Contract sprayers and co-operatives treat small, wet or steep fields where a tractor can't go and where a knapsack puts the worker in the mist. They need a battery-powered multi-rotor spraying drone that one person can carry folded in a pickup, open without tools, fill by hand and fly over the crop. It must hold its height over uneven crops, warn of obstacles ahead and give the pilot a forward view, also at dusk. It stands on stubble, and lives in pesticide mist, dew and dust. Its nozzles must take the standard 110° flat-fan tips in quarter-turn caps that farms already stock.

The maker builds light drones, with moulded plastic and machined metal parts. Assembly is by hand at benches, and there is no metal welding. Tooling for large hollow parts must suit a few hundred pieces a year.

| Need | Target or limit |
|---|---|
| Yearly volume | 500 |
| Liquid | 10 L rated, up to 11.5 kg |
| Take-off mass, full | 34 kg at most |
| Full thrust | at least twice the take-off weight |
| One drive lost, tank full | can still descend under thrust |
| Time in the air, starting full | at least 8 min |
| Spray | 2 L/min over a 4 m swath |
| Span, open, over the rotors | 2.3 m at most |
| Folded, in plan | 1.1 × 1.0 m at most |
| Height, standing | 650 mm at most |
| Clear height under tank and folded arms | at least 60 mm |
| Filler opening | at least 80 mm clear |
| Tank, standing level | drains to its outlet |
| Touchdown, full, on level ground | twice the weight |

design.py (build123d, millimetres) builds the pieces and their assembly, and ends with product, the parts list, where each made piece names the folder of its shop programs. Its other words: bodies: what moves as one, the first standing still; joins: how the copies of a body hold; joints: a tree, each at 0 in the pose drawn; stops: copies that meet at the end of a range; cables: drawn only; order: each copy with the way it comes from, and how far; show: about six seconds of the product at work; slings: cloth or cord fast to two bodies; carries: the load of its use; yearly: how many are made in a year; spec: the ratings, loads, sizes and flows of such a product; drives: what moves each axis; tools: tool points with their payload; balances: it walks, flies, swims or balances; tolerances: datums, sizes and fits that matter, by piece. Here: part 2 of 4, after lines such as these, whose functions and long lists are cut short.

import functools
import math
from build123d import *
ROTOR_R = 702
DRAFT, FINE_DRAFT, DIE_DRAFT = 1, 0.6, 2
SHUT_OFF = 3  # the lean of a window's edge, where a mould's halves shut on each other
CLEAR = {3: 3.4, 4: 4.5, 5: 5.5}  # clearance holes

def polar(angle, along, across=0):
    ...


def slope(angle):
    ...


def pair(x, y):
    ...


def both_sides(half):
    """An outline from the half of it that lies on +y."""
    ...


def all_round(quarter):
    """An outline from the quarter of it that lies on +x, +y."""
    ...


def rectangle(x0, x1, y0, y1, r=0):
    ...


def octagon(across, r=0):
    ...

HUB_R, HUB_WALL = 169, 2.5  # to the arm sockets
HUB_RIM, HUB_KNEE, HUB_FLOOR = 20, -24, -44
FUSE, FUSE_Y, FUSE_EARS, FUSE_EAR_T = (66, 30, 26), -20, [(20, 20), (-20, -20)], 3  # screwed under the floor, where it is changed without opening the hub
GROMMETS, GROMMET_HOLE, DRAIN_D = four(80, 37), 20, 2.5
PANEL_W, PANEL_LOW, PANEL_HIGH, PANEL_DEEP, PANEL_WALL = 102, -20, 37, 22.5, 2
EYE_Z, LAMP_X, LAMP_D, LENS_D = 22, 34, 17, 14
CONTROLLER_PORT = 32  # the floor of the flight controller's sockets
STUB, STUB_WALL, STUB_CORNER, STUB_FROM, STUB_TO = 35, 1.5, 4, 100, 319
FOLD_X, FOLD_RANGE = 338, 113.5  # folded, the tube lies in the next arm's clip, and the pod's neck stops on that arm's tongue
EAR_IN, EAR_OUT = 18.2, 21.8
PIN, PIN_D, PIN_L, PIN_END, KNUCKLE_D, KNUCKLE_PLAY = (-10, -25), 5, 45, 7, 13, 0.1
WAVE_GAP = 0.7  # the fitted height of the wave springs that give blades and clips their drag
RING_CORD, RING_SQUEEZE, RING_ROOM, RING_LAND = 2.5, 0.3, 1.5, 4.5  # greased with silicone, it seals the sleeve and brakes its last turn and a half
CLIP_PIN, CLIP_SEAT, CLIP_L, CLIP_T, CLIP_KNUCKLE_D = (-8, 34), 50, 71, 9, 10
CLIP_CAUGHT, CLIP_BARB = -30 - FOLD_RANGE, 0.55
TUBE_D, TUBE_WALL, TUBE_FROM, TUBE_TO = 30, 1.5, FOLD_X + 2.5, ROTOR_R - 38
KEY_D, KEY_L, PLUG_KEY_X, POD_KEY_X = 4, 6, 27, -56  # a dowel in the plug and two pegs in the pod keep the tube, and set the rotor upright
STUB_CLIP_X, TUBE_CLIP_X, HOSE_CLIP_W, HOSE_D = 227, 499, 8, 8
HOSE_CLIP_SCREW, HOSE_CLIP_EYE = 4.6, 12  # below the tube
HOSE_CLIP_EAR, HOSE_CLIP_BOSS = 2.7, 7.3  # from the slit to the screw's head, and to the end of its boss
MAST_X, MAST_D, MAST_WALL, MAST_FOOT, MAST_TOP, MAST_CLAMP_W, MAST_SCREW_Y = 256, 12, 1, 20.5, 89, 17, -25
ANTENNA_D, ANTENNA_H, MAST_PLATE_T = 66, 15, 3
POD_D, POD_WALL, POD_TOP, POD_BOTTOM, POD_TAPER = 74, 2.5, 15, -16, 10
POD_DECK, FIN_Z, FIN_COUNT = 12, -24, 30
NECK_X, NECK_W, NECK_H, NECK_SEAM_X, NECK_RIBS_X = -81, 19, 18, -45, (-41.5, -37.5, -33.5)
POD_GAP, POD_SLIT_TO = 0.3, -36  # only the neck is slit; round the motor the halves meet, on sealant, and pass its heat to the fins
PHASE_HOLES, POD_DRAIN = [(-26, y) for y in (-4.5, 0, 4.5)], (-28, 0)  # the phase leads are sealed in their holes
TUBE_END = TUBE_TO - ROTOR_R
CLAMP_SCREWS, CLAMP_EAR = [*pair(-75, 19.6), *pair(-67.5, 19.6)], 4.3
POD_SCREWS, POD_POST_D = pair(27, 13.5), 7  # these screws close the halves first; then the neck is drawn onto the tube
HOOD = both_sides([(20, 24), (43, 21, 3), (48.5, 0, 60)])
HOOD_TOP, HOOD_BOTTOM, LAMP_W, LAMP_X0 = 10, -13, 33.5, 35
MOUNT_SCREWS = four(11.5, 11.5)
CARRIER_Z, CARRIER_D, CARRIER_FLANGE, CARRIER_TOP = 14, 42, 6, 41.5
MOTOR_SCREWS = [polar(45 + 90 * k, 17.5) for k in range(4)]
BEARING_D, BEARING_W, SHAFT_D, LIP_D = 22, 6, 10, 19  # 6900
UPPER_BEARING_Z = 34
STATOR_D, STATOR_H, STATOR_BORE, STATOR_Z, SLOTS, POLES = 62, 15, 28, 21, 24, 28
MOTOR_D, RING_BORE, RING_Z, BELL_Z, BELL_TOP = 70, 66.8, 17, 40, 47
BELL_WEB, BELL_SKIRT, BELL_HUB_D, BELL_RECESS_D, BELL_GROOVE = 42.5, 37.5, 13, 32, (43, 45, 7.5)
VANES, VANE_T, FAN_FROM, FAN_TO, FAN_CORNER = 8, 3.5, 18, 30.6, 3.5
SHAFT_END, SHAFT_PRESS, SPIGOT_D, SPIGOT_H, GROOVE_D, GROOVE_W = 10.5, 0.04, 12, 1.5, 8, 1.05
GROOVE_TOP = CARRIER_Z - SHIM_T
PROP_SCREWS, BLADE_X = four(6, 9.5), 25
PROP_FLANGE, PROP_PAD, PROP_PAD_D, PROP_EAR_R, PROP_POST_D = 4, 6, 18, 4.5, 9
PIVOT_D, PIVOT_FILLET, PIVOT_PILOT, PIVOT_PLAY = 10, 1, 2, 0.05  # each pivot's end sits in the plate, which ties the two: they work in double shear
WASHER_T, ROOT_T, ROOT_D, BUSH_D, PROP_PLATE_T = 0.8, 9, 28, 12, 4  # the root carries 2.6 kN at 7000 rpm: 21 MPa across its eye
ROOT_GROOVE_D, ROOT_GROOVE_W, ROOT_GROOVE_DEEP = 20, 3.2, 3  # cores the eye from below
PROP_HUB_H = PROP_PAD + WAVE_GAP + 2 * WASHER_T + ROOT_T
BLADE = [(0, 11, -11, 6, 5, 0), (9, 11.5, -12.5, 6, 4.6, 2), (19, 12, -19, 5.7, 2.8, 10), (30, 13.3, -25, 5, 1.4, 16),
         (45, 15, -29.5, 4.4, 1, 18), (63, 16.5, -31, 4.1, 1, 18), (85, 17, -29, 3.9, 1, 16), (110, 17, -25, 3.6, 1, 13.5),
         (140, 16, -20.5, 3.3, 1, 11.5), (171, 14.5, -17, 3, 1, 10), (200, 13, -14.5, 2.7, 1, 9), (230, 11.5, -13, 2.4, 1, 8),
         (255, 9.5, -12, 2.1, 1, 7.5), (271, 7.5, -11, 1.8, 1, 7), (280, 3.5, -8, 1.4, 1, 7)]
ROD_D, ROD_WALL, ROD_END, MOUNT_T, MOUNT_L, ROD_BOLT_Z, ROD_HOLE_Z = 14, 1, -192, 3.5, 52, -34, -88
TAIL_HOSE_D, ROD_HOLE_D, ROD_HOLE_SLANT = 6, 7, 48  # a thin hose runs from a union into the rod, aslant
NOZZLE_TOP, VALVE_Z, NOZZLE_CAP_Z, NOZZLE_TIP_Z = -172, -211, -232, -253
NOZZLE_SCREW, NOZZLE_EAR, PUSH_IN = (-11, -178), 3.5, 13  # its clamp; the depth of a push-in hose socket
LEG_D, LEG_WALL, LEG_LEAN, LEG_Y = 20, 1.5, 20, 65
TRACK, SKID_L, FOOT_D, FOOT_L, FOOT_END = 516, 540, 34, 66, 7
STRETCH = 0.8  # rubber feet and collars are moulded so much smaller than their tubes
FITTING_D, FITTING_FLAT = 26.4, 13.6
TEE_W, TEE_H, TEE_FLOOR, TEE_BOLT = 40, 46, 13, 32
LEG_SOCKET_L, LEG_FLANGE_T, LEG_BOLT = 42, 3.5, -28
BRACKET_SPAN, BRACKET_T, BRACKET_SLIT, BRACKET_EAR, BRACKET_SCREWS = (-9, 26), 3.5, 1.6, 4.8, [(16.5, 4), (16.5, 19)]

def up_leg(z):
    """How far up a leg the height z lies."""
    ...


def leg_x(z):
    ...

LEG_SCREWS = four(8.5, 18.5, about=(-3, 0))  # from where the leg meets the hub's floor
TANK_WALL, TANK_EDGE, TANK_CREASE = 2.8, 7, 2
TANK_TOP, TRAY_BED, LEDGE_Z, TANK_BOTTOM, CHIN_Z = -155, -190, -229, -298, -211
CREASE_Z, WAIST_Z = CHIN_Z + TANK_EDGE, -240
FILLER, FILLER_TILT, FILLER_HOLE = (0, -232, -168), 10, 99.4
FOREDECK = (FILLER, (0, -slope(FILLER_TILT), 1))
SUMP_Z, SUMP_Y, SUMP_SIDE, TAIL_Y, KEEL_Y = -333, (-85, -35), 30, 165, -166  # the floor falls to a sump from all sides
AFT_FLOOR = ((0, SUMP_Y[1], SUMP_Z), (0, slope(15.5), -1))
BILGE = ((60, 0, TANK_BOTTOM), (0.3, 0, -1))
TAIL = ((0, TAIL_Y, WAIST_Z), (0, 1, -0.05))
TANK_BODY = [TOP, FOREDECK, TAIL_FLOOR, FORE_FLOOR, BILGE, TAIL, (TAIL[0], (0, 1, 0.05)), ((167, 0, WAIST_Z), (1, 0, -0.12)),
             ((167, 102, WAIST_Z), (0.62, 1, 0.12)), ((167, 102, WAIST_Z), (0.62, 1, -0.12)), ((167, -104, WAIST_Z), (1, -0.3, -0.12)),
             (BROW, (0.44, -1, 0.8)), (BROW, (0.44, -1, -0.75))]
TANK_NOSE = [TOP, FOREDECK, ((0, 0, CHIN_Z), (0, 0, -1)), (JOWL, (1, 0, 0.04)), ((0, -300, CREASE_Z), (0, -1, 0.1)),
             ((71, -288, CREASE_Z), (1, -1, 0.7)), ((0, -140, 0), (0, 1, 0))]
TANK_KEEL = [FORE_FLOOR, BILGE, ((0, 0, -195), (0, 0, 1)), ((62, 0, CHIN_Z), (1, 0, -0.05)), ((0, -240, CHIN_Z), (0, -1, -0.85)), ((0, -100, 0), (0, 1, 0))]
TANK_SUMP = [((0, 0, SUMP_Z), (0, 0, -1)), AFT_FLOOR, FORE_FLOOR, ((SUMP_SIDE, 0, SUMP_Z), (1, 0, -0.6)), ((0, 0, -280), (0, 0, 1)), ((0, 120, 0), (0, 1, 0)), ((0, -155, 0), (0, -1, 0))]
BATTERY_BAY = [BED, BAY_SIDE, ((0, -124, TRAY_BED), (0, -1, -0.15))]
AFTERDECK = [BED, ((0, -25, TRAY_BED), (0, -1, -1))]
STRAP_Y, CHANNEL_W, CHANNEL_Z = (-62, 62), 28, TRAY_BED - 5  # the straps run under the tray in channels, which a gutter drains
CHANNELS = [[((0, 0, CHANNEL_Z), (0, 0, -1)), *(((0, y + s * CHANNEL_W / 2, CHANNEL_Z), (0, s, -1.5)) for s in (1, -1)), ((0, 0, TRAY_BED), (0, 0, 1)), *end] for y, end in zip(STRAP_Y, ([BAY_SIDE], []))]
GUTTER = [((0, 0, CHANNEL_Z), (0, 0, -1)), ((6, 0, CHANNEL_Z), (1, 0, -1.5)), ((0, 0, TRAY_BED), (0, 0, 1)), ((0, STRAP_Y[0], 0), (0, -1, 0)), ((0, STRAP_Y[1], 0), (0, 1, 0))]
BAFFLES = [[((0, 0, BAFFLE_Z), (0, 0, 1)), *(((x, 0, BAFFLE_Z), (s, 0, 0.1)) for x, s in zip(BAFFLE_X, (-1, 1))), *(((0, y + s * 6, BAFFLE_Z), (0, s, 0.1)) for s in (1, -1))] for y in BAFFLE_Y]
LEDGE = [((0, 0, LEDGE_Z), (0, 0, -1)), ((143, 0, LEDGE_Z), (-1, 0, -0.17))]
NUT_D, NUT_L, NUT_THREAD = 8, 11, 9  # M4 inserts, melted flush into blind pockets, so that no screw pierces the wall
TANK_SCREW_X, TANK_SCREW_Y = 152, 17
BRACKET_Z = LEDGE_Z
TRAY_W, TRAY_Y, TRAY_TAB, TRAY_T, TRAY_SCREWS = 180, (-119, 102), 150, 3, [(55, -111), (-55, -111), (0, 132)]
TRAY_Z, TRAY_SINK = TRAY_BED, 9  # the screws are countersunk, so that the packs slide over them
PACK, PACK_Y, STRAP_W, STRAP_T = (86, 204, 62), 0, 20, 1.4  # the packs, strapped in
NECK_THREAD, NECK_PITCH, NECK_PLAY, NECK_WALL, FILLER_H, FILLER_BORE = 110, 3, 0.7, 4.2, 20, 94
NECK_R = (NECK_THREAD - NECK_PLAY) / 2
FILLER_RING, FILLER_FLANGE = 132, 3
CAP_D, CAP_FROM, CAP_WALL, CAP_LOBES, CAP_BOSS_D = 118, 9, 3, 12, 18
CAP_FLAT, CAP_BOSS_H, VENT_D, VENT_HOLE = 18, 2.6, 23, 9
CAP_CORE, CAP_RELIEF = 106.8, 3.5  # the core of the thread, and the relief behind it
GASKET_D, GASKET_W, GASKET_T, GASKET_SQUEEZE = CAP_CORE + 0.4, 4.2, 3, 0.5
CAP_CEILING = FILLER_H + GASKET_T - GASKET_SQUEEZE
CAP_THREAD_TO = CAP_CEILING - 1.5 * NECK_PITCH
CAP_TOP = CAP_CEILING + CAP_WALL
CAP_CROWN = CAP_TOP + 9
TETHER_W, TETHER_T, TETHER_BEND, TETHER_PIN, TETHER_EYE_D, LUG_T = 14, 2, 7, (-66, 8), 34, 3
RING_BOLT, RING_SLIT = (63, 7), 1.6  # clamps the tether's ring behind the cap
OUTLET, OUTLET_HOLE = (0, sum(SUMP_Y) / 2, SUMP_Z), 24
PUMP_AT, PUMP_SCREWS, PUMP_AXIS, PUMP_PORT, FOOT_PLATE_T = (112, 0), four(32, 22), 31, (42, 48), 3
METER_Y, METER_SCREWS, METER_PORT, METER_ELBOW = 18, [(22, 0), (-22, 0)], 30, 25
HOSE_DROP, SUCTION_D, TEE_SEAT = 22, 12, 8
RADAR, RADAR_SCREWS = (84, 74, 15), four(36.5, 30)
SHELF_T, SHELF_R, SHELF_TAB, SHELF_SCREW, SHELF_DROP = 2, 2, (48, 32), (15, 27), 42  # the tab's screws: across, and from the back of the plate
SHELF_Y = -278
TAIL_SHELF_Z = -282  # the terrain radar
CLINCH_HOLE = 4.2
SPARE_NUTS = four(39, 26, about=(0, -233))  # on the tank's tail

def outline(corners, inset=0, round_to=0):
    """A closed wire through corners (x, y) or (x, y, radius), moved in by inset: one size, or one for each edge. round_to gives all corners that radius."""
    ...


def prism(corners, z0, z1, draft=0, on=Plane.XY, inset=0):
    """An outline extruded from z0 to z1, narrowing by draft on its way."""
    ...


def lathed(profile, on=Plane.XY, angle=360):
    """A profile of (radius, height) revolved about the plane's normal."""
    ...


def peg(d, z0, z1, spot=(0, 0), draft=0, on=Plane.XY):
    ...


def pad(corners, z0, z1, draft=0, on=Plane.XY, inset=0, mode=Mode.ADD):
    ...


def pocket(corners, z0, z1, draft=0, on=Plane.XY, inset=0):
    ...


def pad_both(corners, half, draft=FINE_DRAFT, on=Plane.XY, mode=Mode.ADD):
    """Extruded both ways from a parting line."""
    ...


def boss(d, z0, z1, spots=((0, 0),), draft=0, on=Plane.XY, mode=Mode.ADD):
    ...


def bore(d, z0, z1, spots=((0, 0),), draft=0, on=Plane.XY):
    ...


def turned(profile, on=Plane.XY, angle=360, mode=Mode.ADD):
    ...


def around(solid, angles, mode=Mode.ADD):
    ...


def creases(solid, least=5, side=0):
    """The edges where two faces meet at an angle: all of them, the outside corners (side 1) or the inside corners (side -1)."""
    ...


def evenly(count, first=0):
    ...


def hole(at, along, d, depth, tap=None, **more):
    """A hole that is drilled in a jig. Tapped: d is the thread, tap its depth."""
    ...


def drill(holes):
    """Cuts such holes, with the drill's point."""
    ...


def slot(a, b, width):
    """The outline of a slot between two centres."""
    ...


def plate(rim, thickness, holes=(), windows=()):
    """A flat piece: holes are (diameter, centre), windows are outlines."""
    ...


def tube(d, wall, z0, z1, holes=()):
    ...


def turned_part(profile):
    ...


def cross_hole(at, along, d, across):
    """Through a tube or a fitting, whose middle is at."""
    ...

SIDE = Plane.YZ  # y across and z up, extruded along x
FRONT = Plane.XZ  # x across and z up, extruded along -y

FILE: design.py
def make_arm_tube():
    with BuildPart() as p:
        add(tube(TUBE_D, TUBE_WALL, 0, TUBE_TO - TUBE_FROM))
        bore(KEY_D + 0.05, 0, TUBE_D, [(0, FOLD_X + PLUG_KEY_X - TUBE_FROM)], on=FRONT)
        bore(KEY_D + 0.1, -TUBE_D, TUBE_D, [(0, ROTOR_R + POD_KEY_X - TUBE_FROM)], on=SIDE)
    return p.part


def arm_clip_holes():
    return [cross_hole((0, 0, 0), (0, 0, -1), 3.2, 2 * EAR_IN)]


def make_arm_clip(drilled=True):
    high, face, seat = EAR_IN - WAVE_GAP / 2, CLIP_T / 2, TUBE_D / 2
    with BuildPart() as p:
        fork = [(-2, high), (-12, high, 10), (-27, 14.5, 12), (-CLIP_SEAT + 3, seat + 4.9, 18), (-CLIP_SEAT - 12, seat + 2.6, 12), (-CLIP_L, seat + 5.5, 1),
                (-CLIP_L - 0.6, seat + 3, 1), (-CLIP_SEAT - 9, seat - CLIP_BARB, 8), (-CLIP_SEAT, seat - 0.2)]
        pad_both(both_sides(fork), face, on=FRONT)
        boss(CLIP_KNUCKLE_D, -high, high)
        bore(TUBE_D + 0.2, -face, face, [(-CLIP_SEAT, 0)], on=FRONT)
        pocket(rectangle(-7.5, 6, -2.6, 2.6), -6, 6, on=FRONT)  # for the socket's middle ear
        for x0, x1, reach in ((-15.5, -9, 15.5), (-23.5, -17, 13.5), (-32.5, -25, 13.2)):  # a lattice of ribs on the outer side
            for k in range(-2, 2):
                pocket(rectangle(x0, x1, k * reach / 2 + 0.7, (k + 1) * reach / 2 - 0.7, 0.8), -face, face - 2.5, DRAFT, FRONT)
        for side in (1, -1):
            pocket(rectangle(-7.5, -4.6, side * 4.5, side * 15.5, 0.8), face + 1, 2.5 - face, DRAFT, FRONT)  # cored from the inner side, as the outer meets the stop
            for a, b in (((-46, 17.1), (-50, 17.1)), ((-53.5, 16.8), (-57, 16.5))):  # the lattice runs on along the jaws
                pocket(slot((a[0], side * a[1]), (b[0], side * b[1]), 1.4), -face, 1.5 - face, on=FRONT)
            pocket([(-34, side * 5.5, 0.6), (-34, side * 14.9, 0.6), (-43, side * 17.3, 0.6), (-37.3, side * 11)], -face, face - 2.5, DRAFT, FRONT)
        if drilled:
            drill(arm_clip_holes())
        else:
            for end in (high, -high):
                bore(3.1, end, 0, draft=FINE_DRAFT)
    return p.part


def hose_clip_holes(across):
    y = -across / 2 - HOSE_CLIP_SCREW
    return [hole((HOSE_CLIP_EAR, y, 0), (-1, 0, 0), 2.3, HOSE_CLIP_EAR + HOSE_CLIP_BOSS + 1), hole((HOSE_CLIP_EAR, y, 0), (-1, 0, 0), 3.1, HOSE_CLIP_EAR - 0.5)]


def hose_clip(section, across, drilled):
    """A band round the arm and an eye for the hose; one screw draws both shut."""
    half, eye = HOSE_CLIP_W / 2, (0, -across / 2 - HOSE_CLIP_EYE)
    with BuildPart() as p:
        pad(section, -half, half, inset=-1.6)
        pad(rectangle(-HOSE_CLIP_EAR - 0.6, HOSE_CLIP_EAR, eye[1], 1 - across / 2), -half, half)
        boss(5.8, -1, -HOSE_CLIP_BOSS, [(-across / 2 - HOSE_CLIP_SCREW, 0)], on=SIDE)
        boss(HOSE_D + 3.4, -half, half, [eye])
        pocket(section, -half, half)
        bore(HOSE_D + 0.2, -half, half, [eye])
        pocket(rectangle(-0.7, 0.7, eye[1], 0), -half, half)
        if drilled:
            drill(hose_clip_holes(across))
    return p.part


def make_stub_clip(drilled=True):
    return hose_clip(octagon(STUB, STUB_CORNER), STUB, drilled)


def make_tube_clip(drilled=True):
    return hose_clip(rectangle(-TUBE_D / 2, TUBE_D / 2, -TUBE_D / 2, TUBE_D / 2, TUBE_D / 2), TUBE_D, drilled)


def make_mast_clamp():
    half = MAST_CLAMP_W / 2
    with BuildPart() as p:
        pad(octagon(STUB, STUB_CORNER), -half, half, on=SIDE, inset=-3)
        pad(rectangle(-half + 2, half - 2, MAST_SCREW_Y - 4.5, -STUB / 2, 2), -5, 5)
        boss(MAST_D + 4.5, STUB / 2, MAST_FOOT + 16)
        pocket(octagon(STUB, STUB_CORNER), -half, half, on=SIDE)
        pocket(rectangle(-half, half, MAST_SCREW_Y - 5, 0), -0.8, 0.8)
        bore(MAST_D + 0.2, MAST_FOOT, MAST_FOOT + 16)
        bore(CLEAR[3], -5, 5, [(0, MAST_SCREW_Y)])
    return p.part


def make_mast():
    return tube(MAST_D, MAST_WALL, 0, MAST_TOP - MAST_FOOT)


def make_mast_plate():
    r = MAST_D / 2 + 0.1
    return turned_part([(0, 0), (r, 0), (r, -11), (r + 2, -11), (r + 2, -3), (r + 5, 0), (22, 0), (22, MAST_PLATE_T), (0, MAST_PLATE_T)])


# ================================================================ pods and motors
def pod_bore():
    """The tube's seat and the cable way behind it."""
    return lathed([(0, NECK_X - 2), (TUBE_D / 2, NECK_X - 2), (TUBE_D / 2, TUBE_END), (10.5, TUBE_END + 0.5), (10.5, -28), (0, -28)], SIDE)


def pod_slit(side):
    return prism(rectangle(NECK_X - 1, POD_SLIT_TO, -30, 30), 0, side * POD_GAP)


def pod_half(side, deep, floor, taper, hood, ears):
    """The shell that both castings share, from the parting to the height deep."""
    r = POD_D / 2
    with BuildPart() as p:
        neck = [(NECK_W, 0), (NECK_W - 0.3, side * 8), (9, side * NECK_H), (-9, side * NECK_H), (0.3 - NECK_W, side * 8), (-NECK_W, 0)]
        pad(neck, NECK_X, 9 - r, on=SIDE)
        pad(rectangle(NECK_X, 0, -30, 30), 0, side * 20, DIE_DRAFT, mode=Mode.INTERSECT)
        bore(POD_D - 2 - 2 * abs(deep) * slope(taper - DIE_DRAFT), deep, side * 20, draft=-DIE_DRAFT)
        turned([(0, 0), (r, 0), (r - 0.1, side * 2.6), (r - abs(deep) * slope(taper), deep), (0, deep)])
        pad(rectangle(-4, 4, r - 2, r + 0.1), 0, side * 3)  # the gate's pad
        pad(HOOD, 0, hood, DIE_DRAFT)
        pad(both_sides([(-48, NECK_W - 1), (-23, 27.5)]), 0, side * 8, DIE_DRAFT)
        pad(rectangle(NECK_X + 1, -62.5, -24, 24, 3), 0, side * ears, DIE_DRAFT)
        with BuildPart(mode=Mode.SUBTRACT):
            turned([(0, 0), (r - POD_WALL, 0), (r - POD_WALL - abs(floor) * slope(taper + 1), floor, 1), (0, floor)])
            pad(HOOD, 0, hood - side * POD_WALL, DIE_DRAFT + 1, inset=POD_WALL)
            bore(POD_POST_D, 0, deep, POD_SCREWS, -DIE_DRAFT - 1)
        add([pod_bore(), pod_slit(side)], mode=Mode.SUBTRACT)
        boss(KEY_D + 0.1, side * (TUBE_D / 2 + 1), side * (TUBE_D / 2 - TUBE_WALL - 0.7), [(POD_KEY_X, 0)], DIE_DRAFT + 1)
    return p.part


def pod_top_holes():
    return [hole((*s, 0), (0, 0, 1), 3, 9.3, tap=7.3) for s in POD_SCREWS]


def make_pod_top(drilled=True):
    with BuildPart() as p:
        add(pod_half(1, POD_TOP, POD_DECK, DIE_DRAFT, HOOD_TOP, CLAMP_EAR))
        bore(6.2, CLAMP_EAR, NECK_H, CLAMP_SCREWS, -DIE_DRAFT)
        bore(CLEAR[3], 0, CLAMP_EAR, CLAMP_SCREWS, -DIE_DRAFT)
        bore(CARRIER_D + 0.2, CARRIER_Z, POD_TOP, draft=-DIE_DRAFT)  # locates the motor
        bore(LIP_D, POD_DECK, POD_TOP, draft=-DIE_DRAFT)
        bore(CLEAR[3], POD_DECK, POD_TOP, MOTOR_SCREWS, -DIE_DRAFT)
        bore(3, POD_DECK, POD_TOP, PHASE_HOLES, -DIE_DRAFT)
        for n, x in enumerate(NECK_RIBS_X):  # small ribs on the shoulders
            for side in (1, -1):
                reach = NECK_W + 0.6 + 1.5 * n
                pad([(side * 14, 7.5), (side * reach, 7.5), (side * (reach - 0.6), 10.5), (side * 14, 13.5)], x - 0.8, x + 0.8, on=SIDE)
        with BuildPart(mode=Mode.SUBTRACT):  # the seam across the neck
            pad(rectangle(NECK_SEAM_X - 0.5, NECK_SEAM_X + 0.5, -NECK_W, NECK_W), 8.5, NECK_H + 1)
            pocket([(NECK_W - 0.3, 7.5), (9, NECK_H - 0.5), (-9, NECK_H - 0.5), (0.3 - NECK_W, 7.5)], NECK_X, 0, on=SIDE)
        if drilled:
            drill(pod_top_holes())
    return p.part


def pod_base_holes():
    clamp = [hole((*s, -POD_GAP), (0, 0, -1), 3, 10, tap=8.5) for s in CLAMP_SCREWS]
    mount = [hole((*s, FIN_Z), (0, 0, 1), 3, 8, tap=6.5) for s in MOUNT_SCREWS]
    drain = hole((*POD_DRAIN, POD_BOTTOM), (0, 0, 1), DRAIN_D, POD_WALL + 1)
    return [*clamp, *mount, drain, *(hole((*s, POD_BOTTOM), (0, 0, 1), CLEAR[3], -POD_BOTTOM + 1) for s in POD_SCREWS)]


def lamp_window():
    return prism(rectangle(LAMP_X0, 60, -LAMP_W / 2, LAMP_W / 2), HOOD_BOTTOM - 0.5, 1, -SHUT_OFF)


def make_pod_base(drilled=True):
    with BuildPart() as p:
        add(pod_half(-1, POD_BOTTOM, POD_BOTTOM + POD_WALL, POD_TAPER, HOOD_BOTTOM, 7))
        with BuildPart():  # cooling fins
            angles = [a for a in evenly(FIN_COUNT, 6) if all(math.dist(polar(a, 30), s) > 5 for s in POD_SCREWS)]
            rim = POD_D / 2 + POD_BOTTOM * slope(POD_TAPER) - 0.3
            around(prism(rectangle(22, POD_D / 2, -1.1, 1.1), POD_BOTTOM, FIN_Z, DIE_DRAFT), angles)
            turned([(0, POD_BOTTOM), (rim, POD_BOTTOM), (rim - 0.8, POD_BOTTOM - 4), (25, FIN_Z + 0.5), (0, FIN_Z + 0.5)], mode=Mode.INTERSECT)
        with BuildPart():
            for k in range(7):
                x = NECK_X + 3.5 + 5.8 * k
                pad(rectangle(x - 1.3, x + 1.3, -15.5, 15.5, 1), -9, -NECK_H - 2, DIE_DRAFT)
            bore(TUBE_D + 2, NECK_X, 0, on=SIDE)
        boss(7.4, POD_BOTTOM, FIN_Z, MOUNT_SCREWS, DIE_DRAFT)
        add(lamp_window(), mode=Mode.SUBTRACT)
        if drilled:
            drill(pod_base_holes())
    return p.part


def carrier_holes():
    return [hole((*s, CARRIER_Z), (0, 0, 1), 3, CARRIER_FLANGE + 3, tap=CARRIER_FLANGE + 1.5) for s in MOTOR_SCREWS]


def make_carrier():
    flange, seat, lip = CARRIER_Z + CARRIER_FLANGE, STATOR_BORE / 2 - 0.025, UPPER_BEARING_Z + BEARING_W
    with BuildPart() as p:
        turned([(BEARING_D / 2 + 0.3, CARRIER_Z), (CARRIER_D / 2, CARRIER_Z), (CARRIER_D / 2, flange), (seat + 1, flange), (seat + 1, STATOR_Z), (seat, STATOR_Z),
                (seat, CARRIER_TOP - 0.5), (seat - 0.5, CARRIER_TOP), (LIP_D / 2, CARRIER_TOP), (LIP_D / 2, lip), (BEARING_D / 2, lip), (BEARING_D / 2, CARRIER_Z + 0.3)])
        drill(carrier_holes())
    return p.part


def make_spacer():
    return tube(BEARING_D - 0.1, (BEARING_D - 0.1 - LIP_D) / 2, 0, UPPER_BEARING_Z - CARRIER_Z - BEARING_W)


def make_shaft():
    r, seat, groove = SHAFT_D / 2, (SHAFT_D + SHAFT_PRESS) / 2, GROOVE_TOP - GROOVE_W
    return turned_part([(0, SHAFT_END), (r - 0.5, SHAFT_END), (r, SHAFT_END + 0.5), (r, groove), (GROOVE_D / 2, groove), (GROOVE_D / 2, GROOVE_TOP), (r, GROOVE_TOP),
                        (r, BELL_Z), (seat, BELL_Z + 0.5), (seat, BELL_TOP), (SPIGOT_D / 2, BELL_TOP), (SPIGOT_D / 2, BELL_TOP + SPIGOT_H), (0, BELL_TOP + SPIGOT_H)])


def bell_holes():
    web = BELL_TOP - BELL_WEB
    return [hole((*s, BELL_TOP), (0, 0, -1), 3, web + 3, tap=web + 1.5) for s in PROP_SCREWS]


def fan_pocket():
    """The passage between two vanes."""
    half = lambda x: x * slope(180 / VANES) - VANE_T / 2 / math.cos(math.pi / VANES)
    return both_sides([(x, half(x), FAN_CORNER) for x in (FAN_TO, FAN_FROM)])


def make_bell():
    r, skirt, (low, high, deep) = MOTOR_D / 2, RING_BORE / 2 - 0.03, BELL_GROOVE
    with BuildPart() as p:
        turned([(SHAFT_D / 2, BELL_Z), (skirt - 2, BELL_Z), (skirt - 2, BELL_SKIRT), (skirt, BELL_SKIRT), (skirt, BELL_Z),
                (r, BELL_Z), (r, low), (r - deep, low), (r - deep, high), (r, high), (r, BELL_TOP - 0.5), (r - 0.5, BELL_TOP), (SHAFT_D / 2 + 0.4, BELL_TOP), (SHAFT_D / 2, BELL_TOP - 0.4)])
        add(tube(BELL_RECESS_D, (BELL_RECESS_D - BELL_HUB_D) / 2, BELL_Z, BELL_WEB), mode=Mode.SUBTRACT)
        around(prism(fan_pocket(), BELL_Z, high), evenly(VANES), Mode.SUBTRACT)
        drill(bell_holes())
    return p.part


def prop_hub_plan():
    (x, y), end = PROP_SCREWS[0], PROP_PAD_D / 2 + 0.5
    return all_round([(BLADE_X + end, end - 1.6, end), (x + 0.6, y + PROP_EAR_R, PROP_EAR_R)])


def make_prop_hub():
    pivots = [(BLADE_X, 0), (-BLADE_X, 0)]
    with BuildPart() as p:
        pad(prop_hub_plan(), 0, PROP_FLANGE)
        boss(PROP_PAD_D, PROP_FLANGE, PROP_PAD, pivots)
        for spot in pivots:
            r, top = PIVOT_D / 2, PROP_HUB_H + PIVOT_PILOT
            turned([(0, PROP_PAD - 1), (r + 2, PROP_PAD - 1), (r + 2, PROP_PAD), (r, PROP_PAD, PIVOT_FILLET), (r, top - 0.3), (r - 0.3, top), (0, top)], Plane((*spot, 0)))
        boss(PROP_POST_D, PROP_FLANGE, PROP_HUB_H)
        bore(SPIGOT_D + 0.05, 0, SPIGOT_H + 0.2)
        bore(CLEAR[3], 0, PROP_FLANGE, PROP_SCREWS)
        bore(4, 0, PROP_HUB_H + PIVOT_PILOT, pivots)  # M4
    return p.part


def prop_plate_shape():
    pivots = [(BLADE_X, 0), (-BLADE_X, 0)]
    return slot(*pivots, PROP_PAD_D), PROP_PLATE_T, [(CLEAR[4], s) for s in pivots], [slot((-15, 0), (15, 0), 4)]


def make_prop_plate():
    with BuildPart() as p:
        add(plate(*prop_plate_shape()))
        bore(PIVOT_D + PIVOT_PLAY, 0, PIVOT_PILOT, [(BLADE_X, 0), (-BLADE_X, 0)])
    return p.part


def camber_line(row, hand):
    """Points along a section's middle from the leading edge back, each with the half thickness there."""
    x, lead, trail, thick, edge, angle = row
    points = []
    for u in (0, 0.06, 0.18, 0.35, 0.55, 0.78, 1):
        y, swell = lead + (trail - lead) * u, 3.08 * u ** 0.6 * (1 - u) ** 1.1
        camber = 0.1 * (lead - trail) * u * (1 - u) * min(x / 40, 1)
        points.append((Vector(x, hand * y, y * slope(angle) + camber), (edge + (thick - edge) * swell) / 2))
    return points


def blade(hand):
    sections = []
    for row in BLADE:
        upper, lower = ([at + Vector(0, 0, side * half) for at, half in camber_line(row, hand)] for side in (1, -1))
        sections.append(Wire([Edge.make_spline(upper), Edge.make_line(upper[-1], lower[-1]), Edge.make_spline(lower[::-1]), Edge.make_line(lower[0], upper[0])]))
    with BuildPart() as p:
        add(Solid.make_loft(sections))
        boss(ROOT_D, -ROOT_T / 2, ROOT_T / 2)
        bore(BUSH_D, -ROOT_T, ROOT_T)
        inner, outer, floor = (ROOT_GROOVE_D - ROOT_GROOVE_W) / 2, (ROOT_GROOVE_D + ROOT_GROOVE_W) / 2, ROOT_GROOVE_DEEP - ROOT_T / 2
        turned([(inner - 0.1, -ROOT_T / 2), (outer + 0.1, -ROOT_T / 2), (outer, floor, 0.8), (inner, floor, 0.8)], mode=Mode.SUBTRACT)
    return p.part


def make_blade_bush():  # moulded into the root
    return tube(BUSH_D, (BUSH_D - PIVOT_D - 0.1) / 2, -ROOT_T / 2, ROOT_T / 2)


def make_blade_ccw():
    return blade(1)


def make_blade_cw():
    return blade(-1)


def rod_mount_holes():
    seat = hole((0, 0, -MOUNT_L), (0, 0, 1), ROD_D - 0.2, MOUNT_L + 3, ream=ROD_D + 0.1)
    return [seat, cross_hole((0, 0, ROD_BOLT_Z - FIN_Z), (0, 1, 0), 3.2, ROD_D + 7)]


def make_rod_mount(drilled=True):
    half = MOUNT_SCREWS[0][0] + 4.5
    with BuildPart() as p:
        pad(rectangle(-half, half, -half, half, 4.5), 0, -MOUNT_T)
        boss(ROD_D + 6, -MOUNT_T, -MOUNT_L, draft=FINE_DRAFT)
        around(prism([(ROD_D / 2 + 1, -MOUNT_T), (half - 0.5, -MOUNT_T), (ROD_D / 2 + 1, -15)], -1, 1, on=FRONT), (0, 180))
        bore(ROD_D - 1.5, 0, -MOUNT_L, draft=-FINE_DRAFT)
        bore(CLEAR[3], 0, -MOUNT_T, MOUNT_SCREWS)
        if drilled:
            drill(rod_mount_holes())
    return p.part


def rod_holes():
    inward = Vector(1, 0, -slope(ROD_HOLE_SLANT)).normalized()
    hose = hole(Vector(ROD_WALL / 2 - ROD_D / 2, 0, ROD_HOLE_Z - ROD_END) - inward * 6, inward, ROD_HOLE_D, 12.5)
    return [cross_hole((0, 0, ROD_BOLT_Z - ROD_END), (0, 1, 0), 3.2, ROD_D), hose]


ROD_L = FIN_Z - MOUNT_T + 0.5 - ROD_END


def make_drop_rod():
    return tube(ROD_D, ROD_WALL, 0, ROD_L, rod_holes())


# ================================================================ landing gear
LEVEL = Plane.XY.rotated((0, LEG_LEAN, 0))  # a level plane, as a leg sees it


def leg_holes():
    return [cross_hole((0, 0, TEE_BOLT), (1, 0, 0), 4.2, LEG_D), cross_hole((0, 0, up_leg(HUB_FLOOR) + LEG_BOLT), (1, 0, 0), 4.2, LEG_D)]


def make_leg():
    with BuildPart() as p:
        add(tube(LEG_D, LEG_WALL, TEE_FLOOR, up_leg(HUB_FLOOR) + LEG_D, leg_holes()))
        split(bisect_by=Plane((0, 0, up_leg(HUB_FLOOR)), z_dir=LEVEL.z_dir), keep=Keep.BOTTOM)
    return p.part


def skid_holes():
    return [cross_hole((0, 0, z), (1, 0, 0), 4.2, LEG_D) for z in (LEG_Y, -LEG_Y)]


def make_skid():
    return tube(LEG_D, LEG_WALL, -SKID_L / 2, SKID_L / 2, skid_holes())


def level_flange(corners, thickness):
    """A level plate on a leg's fitting; its edges run along the leg, as the mould opens."""
    return Solid.extrude(Face(LEVEL * outline(corners)), (0, 0, thickness / math.cos(math.radians(LEG_LEAN))))


def leg_socket_holes():
    screws = [hole(LEVEL.from_local_coords((*s, 0)), -LEVEL.z_dir, CLEAR[4], LEG_FLANGE_T + 1) for s in LEG_SCREWS]
    seat = hole((0, 0, -LEG_SOCKET_L), (0, 0, 1), LEG_D - 0.2, LEG_SOCKET_L + 7, ream=LEG_D + 0.1)
    return [seat, *screws, cross_hole((0, 0, LEG_BOLT), (1, 0, 0), 4.2, FITTING_D)]


def make_leg_socket(drilled=True):
    with BuildPart() as p:
        boss(FITTING_D + 0.2, 6, -LEG_SOCKET_L, draft=FINE_DRAFT)
        split(bisect_by=LEVEL, keep=Keep.BOTTOM)
        add(level_flange(rectangle(-18, 15, -24, 24, 5), -LEG_FLANGE_T))
        bore(LEG_D - 1.4, 6, -LEG_SOCKET_L, draft=-FINE_DRAFT)
        if drilled:
            drill(leg_socket_holes())
    return p.part


def tee_holes():
    return [cross_hole((0, 0, z), (1, 0, 0), 4.2, 2 * FITTING_FLAT) for z in (0, TEE_BOLT)]

def make_skid_tee(drilled=True):
    with BuildPart() as p:
        boss(FITTING_D, -TEE_W / 2, TEE_W / 2, on=FRONT)
        boss(FITTING_D - 0.6, 0, TEE_H)
        for side in (1, -1):
            boss(9, 0, side * FITTING_FLAT, [(0, 0), (0, TEE_BOLT)], DRAFT, SIDE)
        for side in (1, -1):
            bore(LEG_D + 0.1, 0, side * TEE_W / 2, draft=-FINE_DRAFT, on=FRONT)
        bore(LEG_D + 0.1, TEE_FLOOR, TEE_H, draft=-FINE_DRAFT)
        bore(LEG_D - 3, 0, TEE_FLOOR)
        if drilled:
            drill(tee_holes())
    return p.part


def bracket_screws():
    return pair(TANK_SCREW_X - leg_x(BRACKET_Z), TANK_SCREW_Y)


def bracket_holes():
    tank = [hole(LEVEL.from_local_coords((*s, BRACKET_T)), -LEVEL.z_dir, CLEAR[4], BRACKET_T + 1) for s in bracket_screws()]
    seat = hole((0, 0, BRACKET_SPAN[1]), (0, 0, -1), LEG_D - 0.2, BRACKET_SPAN[1] - BRACKET_SPAN[0] + 3, ream=LEG_D)
    return [seat, *tank, *(cross_hole((x, 0, z), (0, 1, 0), CLEAR[3], 2 * BRACKET_EAR) for x, z in BRACKET_SCREWS)]


def make_tank_bracket(drilled=True):
    (low, high), (x, y) = BRACKET_SPAN, bracket_screws()[0]
    with BuildPart() as p:
        for end in BRACKET_SPAN:
            boss(FITTING_D, 0, end, draft=FINE_DRAFT)
        pad(rectangle(9, 21.5, -BRACKET_EAR - 0.1, BRACKET_EAR + 0.1, 1.5), -2, high, FINE_DRAFT)
        add(level_flange(both_sides([(x - 6, y + 6, 4), (x + 8, y + 6, 6), (-4, 11)]), BRACKET_T))
        for end in BRACKET_SPAN:
            bore(LEG_D - 0.9, 0, end, draft=-FINE_DRAFT)
            pocket(rectangle(0, 25, -BRACKET_SLIT / 2, BRACKET_SLIT / 2), 0, end, -FINE_DRAFT)
        if drilled:
            drill(bracket_holes())
    return p.part


def make_foot():
    r, hold = FOOT_D / 2, (LEG_D - STRETCH) / 2
    grooves = [corner for z in (14, 24, 34) for corner in ((r, z - 1.4), (r - 0.9, z - 0.6), (r - 0.9, z + 0.6), (r, z + 1.4))]
    return turned_part([(0, 0), (r, 0, 5), *grooves, (r, FOOT_L - 8), (r - 4, FOOT_L), (hold, FOOT_L), (hold, FOOT_END), (0, FOOT_END)])


# ================================================================ tank
def facet_plane(facet):
    return Plane(facet[0], z_dir=facet[1])


def faceted(facets, inset, mirrored=True):
    """What lies behind all these facets."""
    solid = Solid.make_box(800, 800, 500, Plane((-400, -400, -500)))
    for (x, y, z), (nx, ny, nz) in facets:
        for side in (1, -1) if mirrored and nx else (1,):
            solid = solid.split(facet_plane(((side * x, y, z), (side * nx, ny, nz))).offset(-inset), Keep.BOTTOM)
    return solid


@functools.cache
def tank_body(inset):
    """The tank's outside, or with inset its inside: a faceted core, grown by the radius of its edges."""
    with BuildPart() as p:
        add([faceted(part, TANK_EDGE) for part in (TANK_BODY, TANK_NOSE, TANK_KEEL, TANK_SUMP)])
        add([faceted(part, -TANK_EDGE) for part in (BATTERY_BAY, AFTERDECK, *CHANNELS, GUTTER)], mode=Mode.SUBTRACT)
        sides = [faceted(part, -TANK_EDGE, mirrored=False) for part in (LEDGE, *BAFFLES)]
        add([*sides, *(side.mirror(Plane.YZ) for side in sides)], mode=Mode.SUBTRACT)
        offset(amount=TANK_EDGE - inset, kind=Kind.ARC)
        fillet(creases(p.part), TANK_CREASE + inset)
    return p.part


FILLER_SEAT = Plane(FILLER, (1, 0, 0), FOREDECK[1])
PUMP_SEAT = Plane((PUMP_AT[0], PUMP_AT[1], TANK_BOTTOM + (PUMP_AT[0] - BILGE[0][0]) * BILGE[1][0]), (-1, 0, -BILGE[1][0]), BILGE[1])
METER_SEAT = Plane((0, METER_Y, SUMP_Z + (METER_Y - SUMP_Y[1]) * AFT_FLOOR[1][1]), (1, 0, 0), AFT_FLOOR[1])


def on_tail(x, z):
    """A seat on the tank's tail, which leans both ways from the waist."""
    lean = math.copysign(TAIL[1][2], z - WAIST_Z)
    return Plane((x, TAIL[0][1] - abs(lean * (z - WAIST_Z)), z), (1, 0, 0), (0, 1, lean))


def tank_nut_seats():
    """Where the blind inserts sit, by what they hold."""
    across, back = SHELF_SCREW
    return {
        "legs": [Plane((side * TANK_SCREW_X, side * (y + dy), LEDGE_Z)) for side in (1, -1) for y in (LEG_Y, -LEG_Y) for dy in (TANK_SCREW_Y, -TANK_SCREW_Y)],
        "tray": [Plane((x, y, TRAY_BED)) for x, y in TRAY_SCREWS],
        "pump": [PUMP_SEAT.shift_origin(PUMP_SEAT.from_local_coords(s)) for s in PUMP_SCREWS],
        "meter": [METER_SEAT.shift_origin(METER_SEAT.from_local_coords(s)) for s in METER_SCREWS],
        "radars": [*(Plane((x, SHELF_Y + back, CHIN_Z), z_dir=(0, 0, -1)) for x in (across, -across)), *(on_tail(x, TAIL_SHELF_Z) for x in (across, -across))],
        "spare": [on_tail(x, z) for x, z in SPARE_NUTS],
    }


def tank_holes():
    return [hole(Vector(OUTLET) - Vector(0, 0, 1), (0, 0, 1), OUTLET_HOLE, TANK_WALL + 3)]


def nut_pockets(wall=0):
    """The inserts' pockets, or with wall the skin that closes them."""
    r, deep = NUT_D / 2 + wall, NUT_L + wall
    profile = [(0, -deep), (r, -deep, wall), (r, -wall / 2), (0, -wall / 2)]
    return [lathed(profile, seat) for seats in tank_nut_seats().values() for seat in seats]


def make_tank():
    with BuildPart() as p:
        add(tank_body(0))
        add(tank_body(TANK_WALL), mode=Mode.SUBTRACT)
        add(nut_pockets(TANK_WALL))
        add(nut_pockets(), mode=Mode.SUBTRACT)
        bore(FILLER_HOLE, 1, -TANK_WALL - 2, on=FILLER_SEAT)
        drill(tank_holes())
    return p.part


def make_filler_neck():
    r, spigot = NECK_R, FILLER_HOLE / 2
    return turned_part([(FILLER_BORE / 2, -3), (spigot - 0.15, -3), (spigot - 0.05, 0), (FILLER_RING / 2, 0), (FILLER_RING / 2 - 0.1, FILLER_FLANGE, 1.6), (r + 0.1, FILLER_FLANGE),
                        (r + 0.1 - FILLER_H * slope(FINE_DRAFT), FILLER_H), (r - NECK_WALL, FILLER_H), (r - NECK_WALL - 0.2, FILLER_FLANGE), (FILLER_BORE / 2 + 0.2, FILLER_FLANGE)])


def ring_holes():
    return [cross_hole((0, *TETHER_PIN), (1, 0, 0), CLEAR[3], TETHER_W + 2 * LUG_T + 1), cross_hole((0, *RING_BOLT), (1, 0, 0), CLEAR[3], RING_SLIT + 2 * LUG_T)]


def make_tether_ring(drilled=True):
    r, (y, z), (far, high), low, top = NECK_R + 0.1, TETHER_PIN, RING_BOLT, FILLER_FLANGE, CAP_FROM - 0.5
    gap, lug = TETHER_W / 2 + 0.4, RING_SLIT / 2 + LUG_T
    ears = [(y - 5, low), (far + 3.9, low), (far + 3.8, high + 3.8, 3), (far - 3.4, high + 3.8, 1), (far - 3.6, top), (y + 5, top), (y + 4.5, z + 4.5, 3.5), (y - 4.5, z + 4.5, 4)]
    with BuildPart() as p:
        for side in (1, -1):
            pad(rectangle(side * gap, side * (gap + LUG_T + 0.05), y - 6, -r + 3), low, z + 5, FINE_DRAFT)
        pad(rectangle(-lug - 0.04, lug + 0.04, r - 3, far + 5), low, high + 4, FINE_DRAFT)
        pad(ears, -20, 20, on=SIDE, mode=Mode.INTERSECT)
        boss(2 * r + 6, low, top, draft=FINE_DRAFT)
        bore(2 * r, low, top, draft=FINE_DRAFT)
        pocket(rectangle(-RING_SLIT / 2, RING_SLIT / 2, 0, far + 5), low, high + 5, -FINE_DRAFT)
        if drilled:
            drill(ring_holes())
    return p.part


def cap_dome(sunk=0):
    """The cap's upper side from the edge of its flat crown outward."""
    return [(CAP_FLAT, CAP_CROWN - sunk), (38, CAP_CROWN - 3 - sunk, 40), (CAP_D / 2 - 5, CAP_TOP - sunk)]


def make_filler_cap(threaded=True):
    r, thread, boss_r, over, seat = CAP_D / 2, NECK_THREAD / 2, CAP_BOSS_D / 2, CAP_CROWN + 1, CAP_CROWN + CAP_BOSS_H
    grip = [(*polar(a + turn, reach), 5) for a in evenly(CAP_LOBES) for turn, reach in ((-8, r + 0.2), (8, r + 0.2), (15, r - 1.9))]
    with BuildPart() as p:
        pad(grip, CAP_FROM, CAP_CROWN, DRAFT)
        turned([(CAP_FLAT, over), *cap_dome(), (r + 2, CAP_TOP - 4), (r + 2, over)], mode=Mode.SUBTRACT)
        boss(CAP_BOSS_D, CAP_CROWN, seat, draft=DRAFT)
        under = [(GASKET_D / 2 - GASKET_W - 0.3, CAP_CEILING), *cap_dome(CAP_WALL + 0.4)[1::-1], (boss_r - 2.3, CAP_CROWN - CAP_WALL - 0.4), (boss_r - 2.5, seat - CAP_WALL), (0, seat - CAP_WALL)]
        core, relief = CAP_CORE / 2 - 0.06, CAP_THREAD_TO + CAP_RELIEF
        wall = [(thread, relief), (core, relief)] if threaded else [(core + 0.14, CAP_FROM + 1.5)]
        turned([(0, CAP_FROM), (thread, CAP_FROM), *wall, (core, CAP_CEILING), *under], mode=Mode.SUBTRACT)
        with BuildPart(mode=Mode.SUBTRACT):  # three sunk fields between spokes
            turned([(CAP_FLAT, over), *cap_dome(1), (r - 5, over)])
            turned([(22, CAP_TOP), (r - 11, CAP_TOP), (r - 10, over), (21, over)], mode=Mode.INTERSECT)
            around(prism(rectangle(0, r, -8.5, 8.5), CAP_TOP - 1, over + 1, DRAFT), evenly(3, -90), Mode.SUBTRACT)
        bore(VENT_HOLE, seat - CAP_WALL, seat)
    return p.part


def make_cap_gasket():
    return tube(GASKET_D, GASKET_W, 0, GASKET_T)


def tether_path():
    """The middle of the strap, from the cap's boss to its pin."""
    (y, z), lift = TETHER_PIN, TETHER_T / 2
    flat, bulge, edge = ((-radius - 0.5, height + lift) for radius, height, *_ in cap_dome())
    return [(4 - TETHER_EYE_D / 2, CAP_CROWN + lift), (flat[0] - 1, flat[1]), (bulge[0], bulge[1] + 0.2), (y + 3, edge[1] - 2.6), (y, z)]


def make_tether():
    half = TETHER_W / 2
    with BuildPart() as p:
        with BuildSketch(SIDE):
            with BuildLine():
                FilletPolyline(*tether_path(), radius=TETHER_BEND)
                offset(amount=TETHER_T / 2)
            make_face()
        extrude(amount=half, both=True)
        boss(TETHER_EYE_D, CAP_CROWN, CAP_CROWN + TETHER_T)
        boss(8, -half, half, [TETHER_PIN], on=SIDE)
        bore(CAP_BOSS_D + 0.6, CAP_CROWN, CAP_CROWN + TETHER_T)  # the cap turns in it, under the vent's head
        bore(3.2, -half, half, [TETHER_PIN], on=SIDE)
    return p.part


def tray_shape():
    half, (front, rear), waist = TRAY_W / 2, TRAY_Y, PACK[0] - 0.5
    notches = [c for y in STRAP_Y for c in ((half, y - STRAP_W / 2 - 6, 2), (waist, y - STRAP_W / 2 - 2, 3), (waist, y + STRAP_W / 2 + 2, 3), (half, y + STRAP_W / 2 + 6, 2))]
    side = [(half, front, 8), *notches, (half, rear, 8), (40, rear, 8), (24, TRAY_TAB, 8)]
    herringbone = [slot((s * 16, y), (s * 54, y + 18), 5) for s in (1, -1) for y in range(-98, 70, 18)]
    edges = [slot((s * x, y - 11), (s * x, y + 11), 4) for s in (1, -1) for x in (67, 77) for y in (-90, -30, 30)]
    middle = [slot((0, y - 10), (0, y + 10), 5) for y in (-50, 30)]
    return [*side, *((-x, *rest) for x, *rest in reversed(side))], TRAY_T, [], herringbone + edges + middle


def tray_holes():
    return [hole((*s, TRAY_T), (0, 0, -1), CLEAR[4], TRAY_T + 1, countersink=TRAY_SINK) for s in TRAY_SCREWS]


def make_tray():
    with BuildPart() as p:
        add(plate(*tray_shape()))
        drill(tray_holes())
        bore(TRAY_SINK, TRAY_T, TRAY_T - (TRAY_SINK - CLEAR[4]) / 2, TRAY_SCREWS, 45)
    return p.part


def shelf_holes():
    return [hole((x, y - SHELF_DROP, SHELF_T), (0, 0, -1), CLINCH_HOLE, SHELF_T + 1) for x, y in RADAR_SCREWS]


def make_radar_shelf():
    """The plate lies on z = 0 with the radar on top; its tab is bent down at y = 0."""
    (wide, long), (across, back), out = SHELF_TAB, SHELF_SCREW, SHELF_R + SHELF_T
    low = -SHELF_DROP - RADAR[1] / 2
    with BuildPart() as p:
        pad(rectangle(-RADAR[0] / 2, RADAR[0] / 2, low, -SHELF_DROP + RADAR[1] / 2, 4), 0, SHELF_T)
        pad([(-10, 0), (-SHELF_T, 0, SHELF_R), (-SHELF_T, -long), (0, -long), (0, SHELF_T, out), (-10, SHELF_T)], -wide / 2, wide / 2, on=SIDE)
        bore(CLEAR[4], -1, SHELF_T + 1, [(across, -back), (-across, -back)], on=FRONT)
        drill(shelf_holes())
    return p.part


# ================================================================ bought parts
def hexagon(across):
    return [polar(a, across / math.sqrt(3)) for a in evenly(6)]


def screw(kind, d, length):
    """ISO 4762 cap screws and ISO 7380 button heads."""
    wide, high, key = {"ISO4762": {3: (5.5, 3, 2.5), 4: (7, 4, 3), 5: (8.5, 5, 4)}, "ISO7380": {3: (5.7, 1.65, 2), 4: (7.6, 2.2, 2.5), 5: (9.5, 2.75, 3)}}[kind][d]
    head = [(wide / 2, high * 0.9), (wide * 0.45, high)] if kind == "ISO4762" else [(wide / 2, high * 0.15), (wide * 0.42, high * 0.55), (key * 0.62, high)]
    with BuildPart() as p:
        turned([(0, -length), (d * 0.38, -length), (d / 2, d * 0.12 - length), (d / 2, 0), (wide / 2, 0), *head, (0, high)])
        pocket(hexagon(key), high, high * 0.45)
    return p.part


def countersunk_screw(length):
    """ISO 10642 M4."""
    with BuildPart() as p:
        turned([(0, -length), (1.6, -length), (2, 0.4 - length), (2, -2.48), (4.48, 0), (0, 0)])
        pocket(hexagon(2.5), 0, -1.8)
    return p.part


def make_fold_pin():
    """A shoulder screw: its ground shank runs through ears and knuckle, and the nut seats on its end."""
    with BuildPart() as p:
        turned([(0, -PIN_L - PIN_END), (1.6, -PIN_L - PIN_END), (2, 0.4 - PIN_L - PIN_END), (2, -PIN_L), (PIN_D / 2 - 0.2, -PIN_L), (PIN_D / 2, 0.2 - PIN_L), (PIN_D / 2, 0), (4.5, 0), (4.5, 2), (4, 2.5), (0, 2.5)])
        pocket(hexagon(3), 2.5, 0.5)
    return p.part


def tapping_screw(length):
    with BuildPart() as p:
        turned([(0, -length), (0.3, -length), (1.45, 2.3 - length), (1.45, 0), (2.75, 0), (2.75, 1.4), (1.8, 2.4), (0, 2.4)])
        around(prism(rectangle(-1.4, 1.4, -0.3, 0.3), 1.2, 2.4), (0, 90), Mode.SUBTRACT)
    return p.part


def lock_nut(d):
    across, body, high = {3: (5.5, 2.4, 4), 4: (7, 3.2, 5), 5: (8, 4.7, 6.2)}[d]
    with BuildPart() as p:
        pad(hexagon(across), 0, body)
        boss(across * 0.94, body, high, draft=14)
        bore(d, 0, high)
    return p.part


def ring(inside, outside, z0, z1):
    return tube(outside, (outside - inside) / 2, z0, z1)


def make_clinch_nut():
    return turned_part([(1.5, -0.9), (2.1, -0.9), (2.1, 0), (3.15, 0), (3.15, 1.5), (1.5, 1.5)])


def make_tank_nut():  # its barbs, 8.8 across, aren't drawn
    return turned_part([(0, -NUT_L), (NUT_D / 2, -NUT_L), (NUT_D / 2, 0), (2, 0), (2, -NUT_THREAD), (0, -NUT_THREAD)])


def make_vent():
    """It snaps into the cap, lets air in, and keeps the liquid from slopping out."""
    r, head = VENT_HOLE / 2, VENT_D / 2
    return turned_part([(1.5, -CAP_WALL - 2), (r, -CAP_WALL - 2), (r + 1, -CAP_WALL), (r, -CAP_WALL), (r, 0), (head, 0), (head, 1.2), (head - 3, 2), (1.5, 2.2)])


def make_e_clip():
    with BuildPart() as p:
        boss(16, 0, 1)
        bore(GROOVE_D, 0, 1)
        pocket([(0, 3.3), (9, 3.5), (9, -3.5), (0, -3.3)], 0, 1)
    return p.part


def make_o_ring():
    with BuildPart() as p:
        Torus((TUBE_D + RING_CORD) / 2, RING_CORD / 2)
    return p.part


def make_grommet(leads, hole_d=GROMMET_HOLE, grip=HUB_WALL):
    r = hole_d / 2
    with BuildPart() as p:
        turned([(0, -1.5), (r + 2, -1.5), (r + 2, 0), (r, 0), (r, grip), (r + 1, grip), (r, grip + 1.5), (0, grip + 1.5)])
        for d, spot in leads:
            bore(d, -2, grip + 2, [spot])
    return p.part


def module(length, width, height, corner=3):
    """A cased electronic unit, standing on z = 0."""
    with BuildPart() as p:
        pad(rectangle(-length / 2, length / 2, -width / 2, width / 2, corner), 0, height)
        chamfer(p.edges().group_by(Axis.Z)[-1], min(corner / 2, height / 4))
    return p.part


def make_main_fuse():
    with BuildPart() as p:
        add(module(*FUSE))
        pad(slot(*FUSE_EARS, 10), 0, FUSE_EAR_T)
        bore(CLEAR[3], 0, FUSE_EAR_T, FUSE_EARS)
    return p.part


def make_flight_controller():
    with BuildPart() as p:
        add(module(48, 72.6, 22.8))
        for y in (-1, 1):
            add([prism(rectangle(x - 4, x + 4, y * CONTROLLER_PORT, y * 37), 6, 12) for x in (-15, -5, 5, 15)], mode=Mode.SUBTRACT)
    return p.part


def make_esc():  # potted
    with BuildPart() as p:
        pad(rectangle(-24, 21, -18, 18, 6), 0, 7)
        for y in (-6, 6):
            add(peg(8, -8, 16, (y, 9), on=SIDE))
    return p.part


def make_stator():
    r, top = STATOR_D / 2, STATOR_Z + STATOR_H
    tooth = both_sides([(19, 1.3), (r - 1.6, 1.3), (r - 1.2, 3.2), (r - 0.17, 3.2)])
    with BuildPart() as p:
        boss(41, STATOR_Z, top)
        around(prism(tooth, STATOR_Z, top), evenly(SLOTS))
        around(prism(rectangle(-2.6, 2.6, STATOR_Z - 2.8, top + 2.8, 2.2), 21.8, r - 1.8, on=SIDE), evenly(SLOTS))
        bore(STATOR_BORE, STATOR_Z, top)
    return p.part


def make_magnet_ring():
    with BuildPart() as p:
        add(ring(RING_BORE, MOTOR_D, RING_Z, BELL_Z))
        around(prism(rectangle(STATOR_D / 2 + 0.4, RING_BORE / 2 + 0.2, -2.8, 2.8), STATOR_Z, STATOR_Z + STATOR_H), evenly(POLES))
    return p.part


def make_pod_lamp():
    with BuildPart() as p:
        pad(HOOD, -0.1, HOOD_BOTTOM, 8, inset=0.5)
        add(lamp_window(), mode=Mode.INTERSECT)
    return p.part


def make_camera():
    with BuildPart() as p:
        pad(rectangle(-9.5, 9.5, -9.5, 9.5, 2), -PANEL_WALL - 13, -PANEL_WALL)
        turned([(0, -PANEL_WALL), (LENS_D / 2, -PANEL_WALL), (LENS_D / 2, 8), (LENS_D / 2 - 1, 9), (4.5, 9), (4, 8), (0, 8.6)])
    return p.part


def make_head_lamp():
    r = LAMP_D / 2
    return turned_part([(0, -14), (r + 1, -14), (r + 1, -PANEL_WALL), (r, -PANEL_WALL), (r, 0.8), (r - 1.5, 0.8), (r - 4, 1.8), (0, 2.2)])


def make_antenna():
    r = ANTENNA_D / 2
    return turned_part([(0, 0), (r - 4, 0, 4), (r + 0.8, 6.5, 3), (r - 4, ANTENNA_H - 1.8, 6), (21, ANTENNA_H - 0.8), (20.5, ANTENNA_H - 1.4), (20, ANTENNA_H - 0.6), (0, ANTENNA_H)])


def make_radar():
    wide, high, deep = RADAR
    with BuildPart() as p:
        pad(rectangle(-wide / 2, wide / 2, -high / 2, high / 2, 5), 0, deep)
        for side in (1, -1):
            pocket(rectangle(side * (wide / 2 - 8), side * (wide / 2 - 2), -18, 18, 2), deep, deep - 8)
        bore(6.4, deep, deep - 3, RADAR_SCREWS)
        bore(CLEAR[3], 0, deep, RADAR_SCREWS)
    return p.part


def make_nozzle():
    """Its socket takes a 14 mm rod; the drip valve points along +x."""
    with BuildPart() as p:
        turned([(0, NOZZLE_CAP_Z - 8), (8.5, NOZZLE_CAP_Z - 8), (8.5, NOZZLE_CAP_Z), (11, NOZZLE_CAP_Z), (11, NOZZLE_CAP_Z + 5), (8.5, NOZZLE_CAP_Z + 6), (9.8, VALVE_Z), (8, ROD_END - 4),
                (8.8, ROD_END), (8.8, NOZZLE_TOP - 3), (9.5, NOZZLE_TOP - 3), (9.5, NOZZLE_TOP), (ROD_D / 2 + 0.05, NOZZLE_TOP), (ROD_D / 2 + 0.05, ROD_END), (0, ROD_END)])
        pad(hexagon(18), ROD_END - 5, ROD_END - 1)
        x, z = NOZZLE_SCREW
        pad([(x - 3.6, z - 4, 3), (-8, z - 4), (-8, z + 4), (x - 3.6, z + 4, 3)], -NOZZLE_EAR, NOZZLE_EAR, on=FRONT)
        pocket(rectangle(x - 4, 0, -0.6, 0.6), ROD_END + 2, NOZZLE_TOP)
        bore(3.2, -NOZZLE_EAR, NOZZLE_EAR, [NOZZLE_SCREW], on=FRONT)
        bore(5.7, NOZZLE_EAR, NOZZLE_EAR + 6, [NOZZLE_SCREW], on=FRONT)
        bore(6.6, -NOZZLE_EAR, -NOZZLE_EAR - 6, [NOZZLE_SCREW], on=FRONT)
        valve = Plane((0, 0, VALVE_Z), (0, 1, 0), (1, 0, 0))
        turned([(0, 0), (9, 0), (9, 12), (14, 12), (14, 26), (11.5, 29), (8.5, 29), (7.5, 40, 2), (0, 40)], valve)
        add([prism(rectangle(13, 15.5, -1.5, 1.5), 12, 26, on=valve).rotate(Axis(valve.origin, valve.z_dir), a) for a in evenly(8)])
        bore(TAIL_HOSE_D, ROD_END, ROD_END - PUSH_IN)
        bore(4, ROD_END, NOZZLE_CAP_Z - 8)
    return p.part


def make_nozzle_cap():
    with BuildPart() as p:
        turned([(1, NOZZLE_TIP_Z), (7, NOZZLE_TIP_Z), (13, NOZZLE_TIP_Z + 5, 6), (14.5, NOZZLE_CAP_Z - 7), (14.5, NOZZLE_CAP_Z), (8.5, NOZZLE_CAP_Z), (8.5, NOZZLE_CAP_Z - 8), (1, NOZZLE_CAP_Z - 8)])
        around(prism([(6, NOZZLE_TIP_Z + 0.5), (13.5, NOZZLE_TIP_Z + 2, 4), (16, NOZZLE_CAP_Z - 4, 1), (12, NOZZLE_CAP_Z - 4), (6, NOZZLE_TIP_Z + 8)], -1.3, 1.3, on=FRONT), (90, 270))
    return p.part


def make_outlet():
    r = OUTLET_HOLE / 2
    with BuildPart() as p:
        turned([(0, 30), (r - 2, 30), (r - 1, 4), (r - 0.1, TANK_WALL), (r - 0.1, 0), (20, 0), (20, -11), (8, -13), (8, -HOSE_DROP - 8), (0, -HOSE_DROP - 8)])
        boss(17, 0, -24, [(0, -HOSE_DROP)], on=FRONT)
        bore(10, 28, -HOSE_DROP - 5.5)
        bore(9, 4, -24, [(0, -HOSE_DROP)], on=FRONT)
        bore(SUCTION_D, PUSH_IN - 24, -24, [(0, -HOSE_DROP)], on=FRONT)
        for z in (TANK_WALL - 0.3, 10, 17):  # the strainer's windows begin at the floor
            around(prism(rectangle(-3, 3, -r - 1, r + 1), z, z + 5), (0, 90), Mode.SUBTRACT)
    return p.part


def make_flow_meter():  # its outlet is an elbow that points at the pump
    inlet, outlet = (0, HOSE_DROP), (-METER_ELBOW, HOSE_DROP)
    with BuildPart() as p:
        pad(slot(*METER_SCREWS, 12), 0, FOOT_PLATE_T)
        boss(34, 0, HOSE_DROP + 9)
        boss(17, -METER_PORT, METER_ELBOW + 9, [inlet], on=FRONT)
        boss(16.5, 0, METER_PORT, [outlet], on=SIDE)
        bore(SUCTION_D, -METER_PORT, PUSH_IN - METER_PORT, [inlet], on=FRONT)
        bore(SUCTION_D, METER_PORT, METER_PORT - PUSH_IN, [outlet], on=SIDE)
        bore(7, -METER_PORT, METER_ELBOW + 4, [inlet], on=FRONT)
        bore(6.5, 0, METER_PORT, [outlet], on=SIDE)
        bore(CLEAR[4], 0, 6, METER_SCREWS)
    return p.part


PUMP_LINE = Plane((0, 0, PUMP_AXIS), (1, 0, 0), (0, 1, 0))
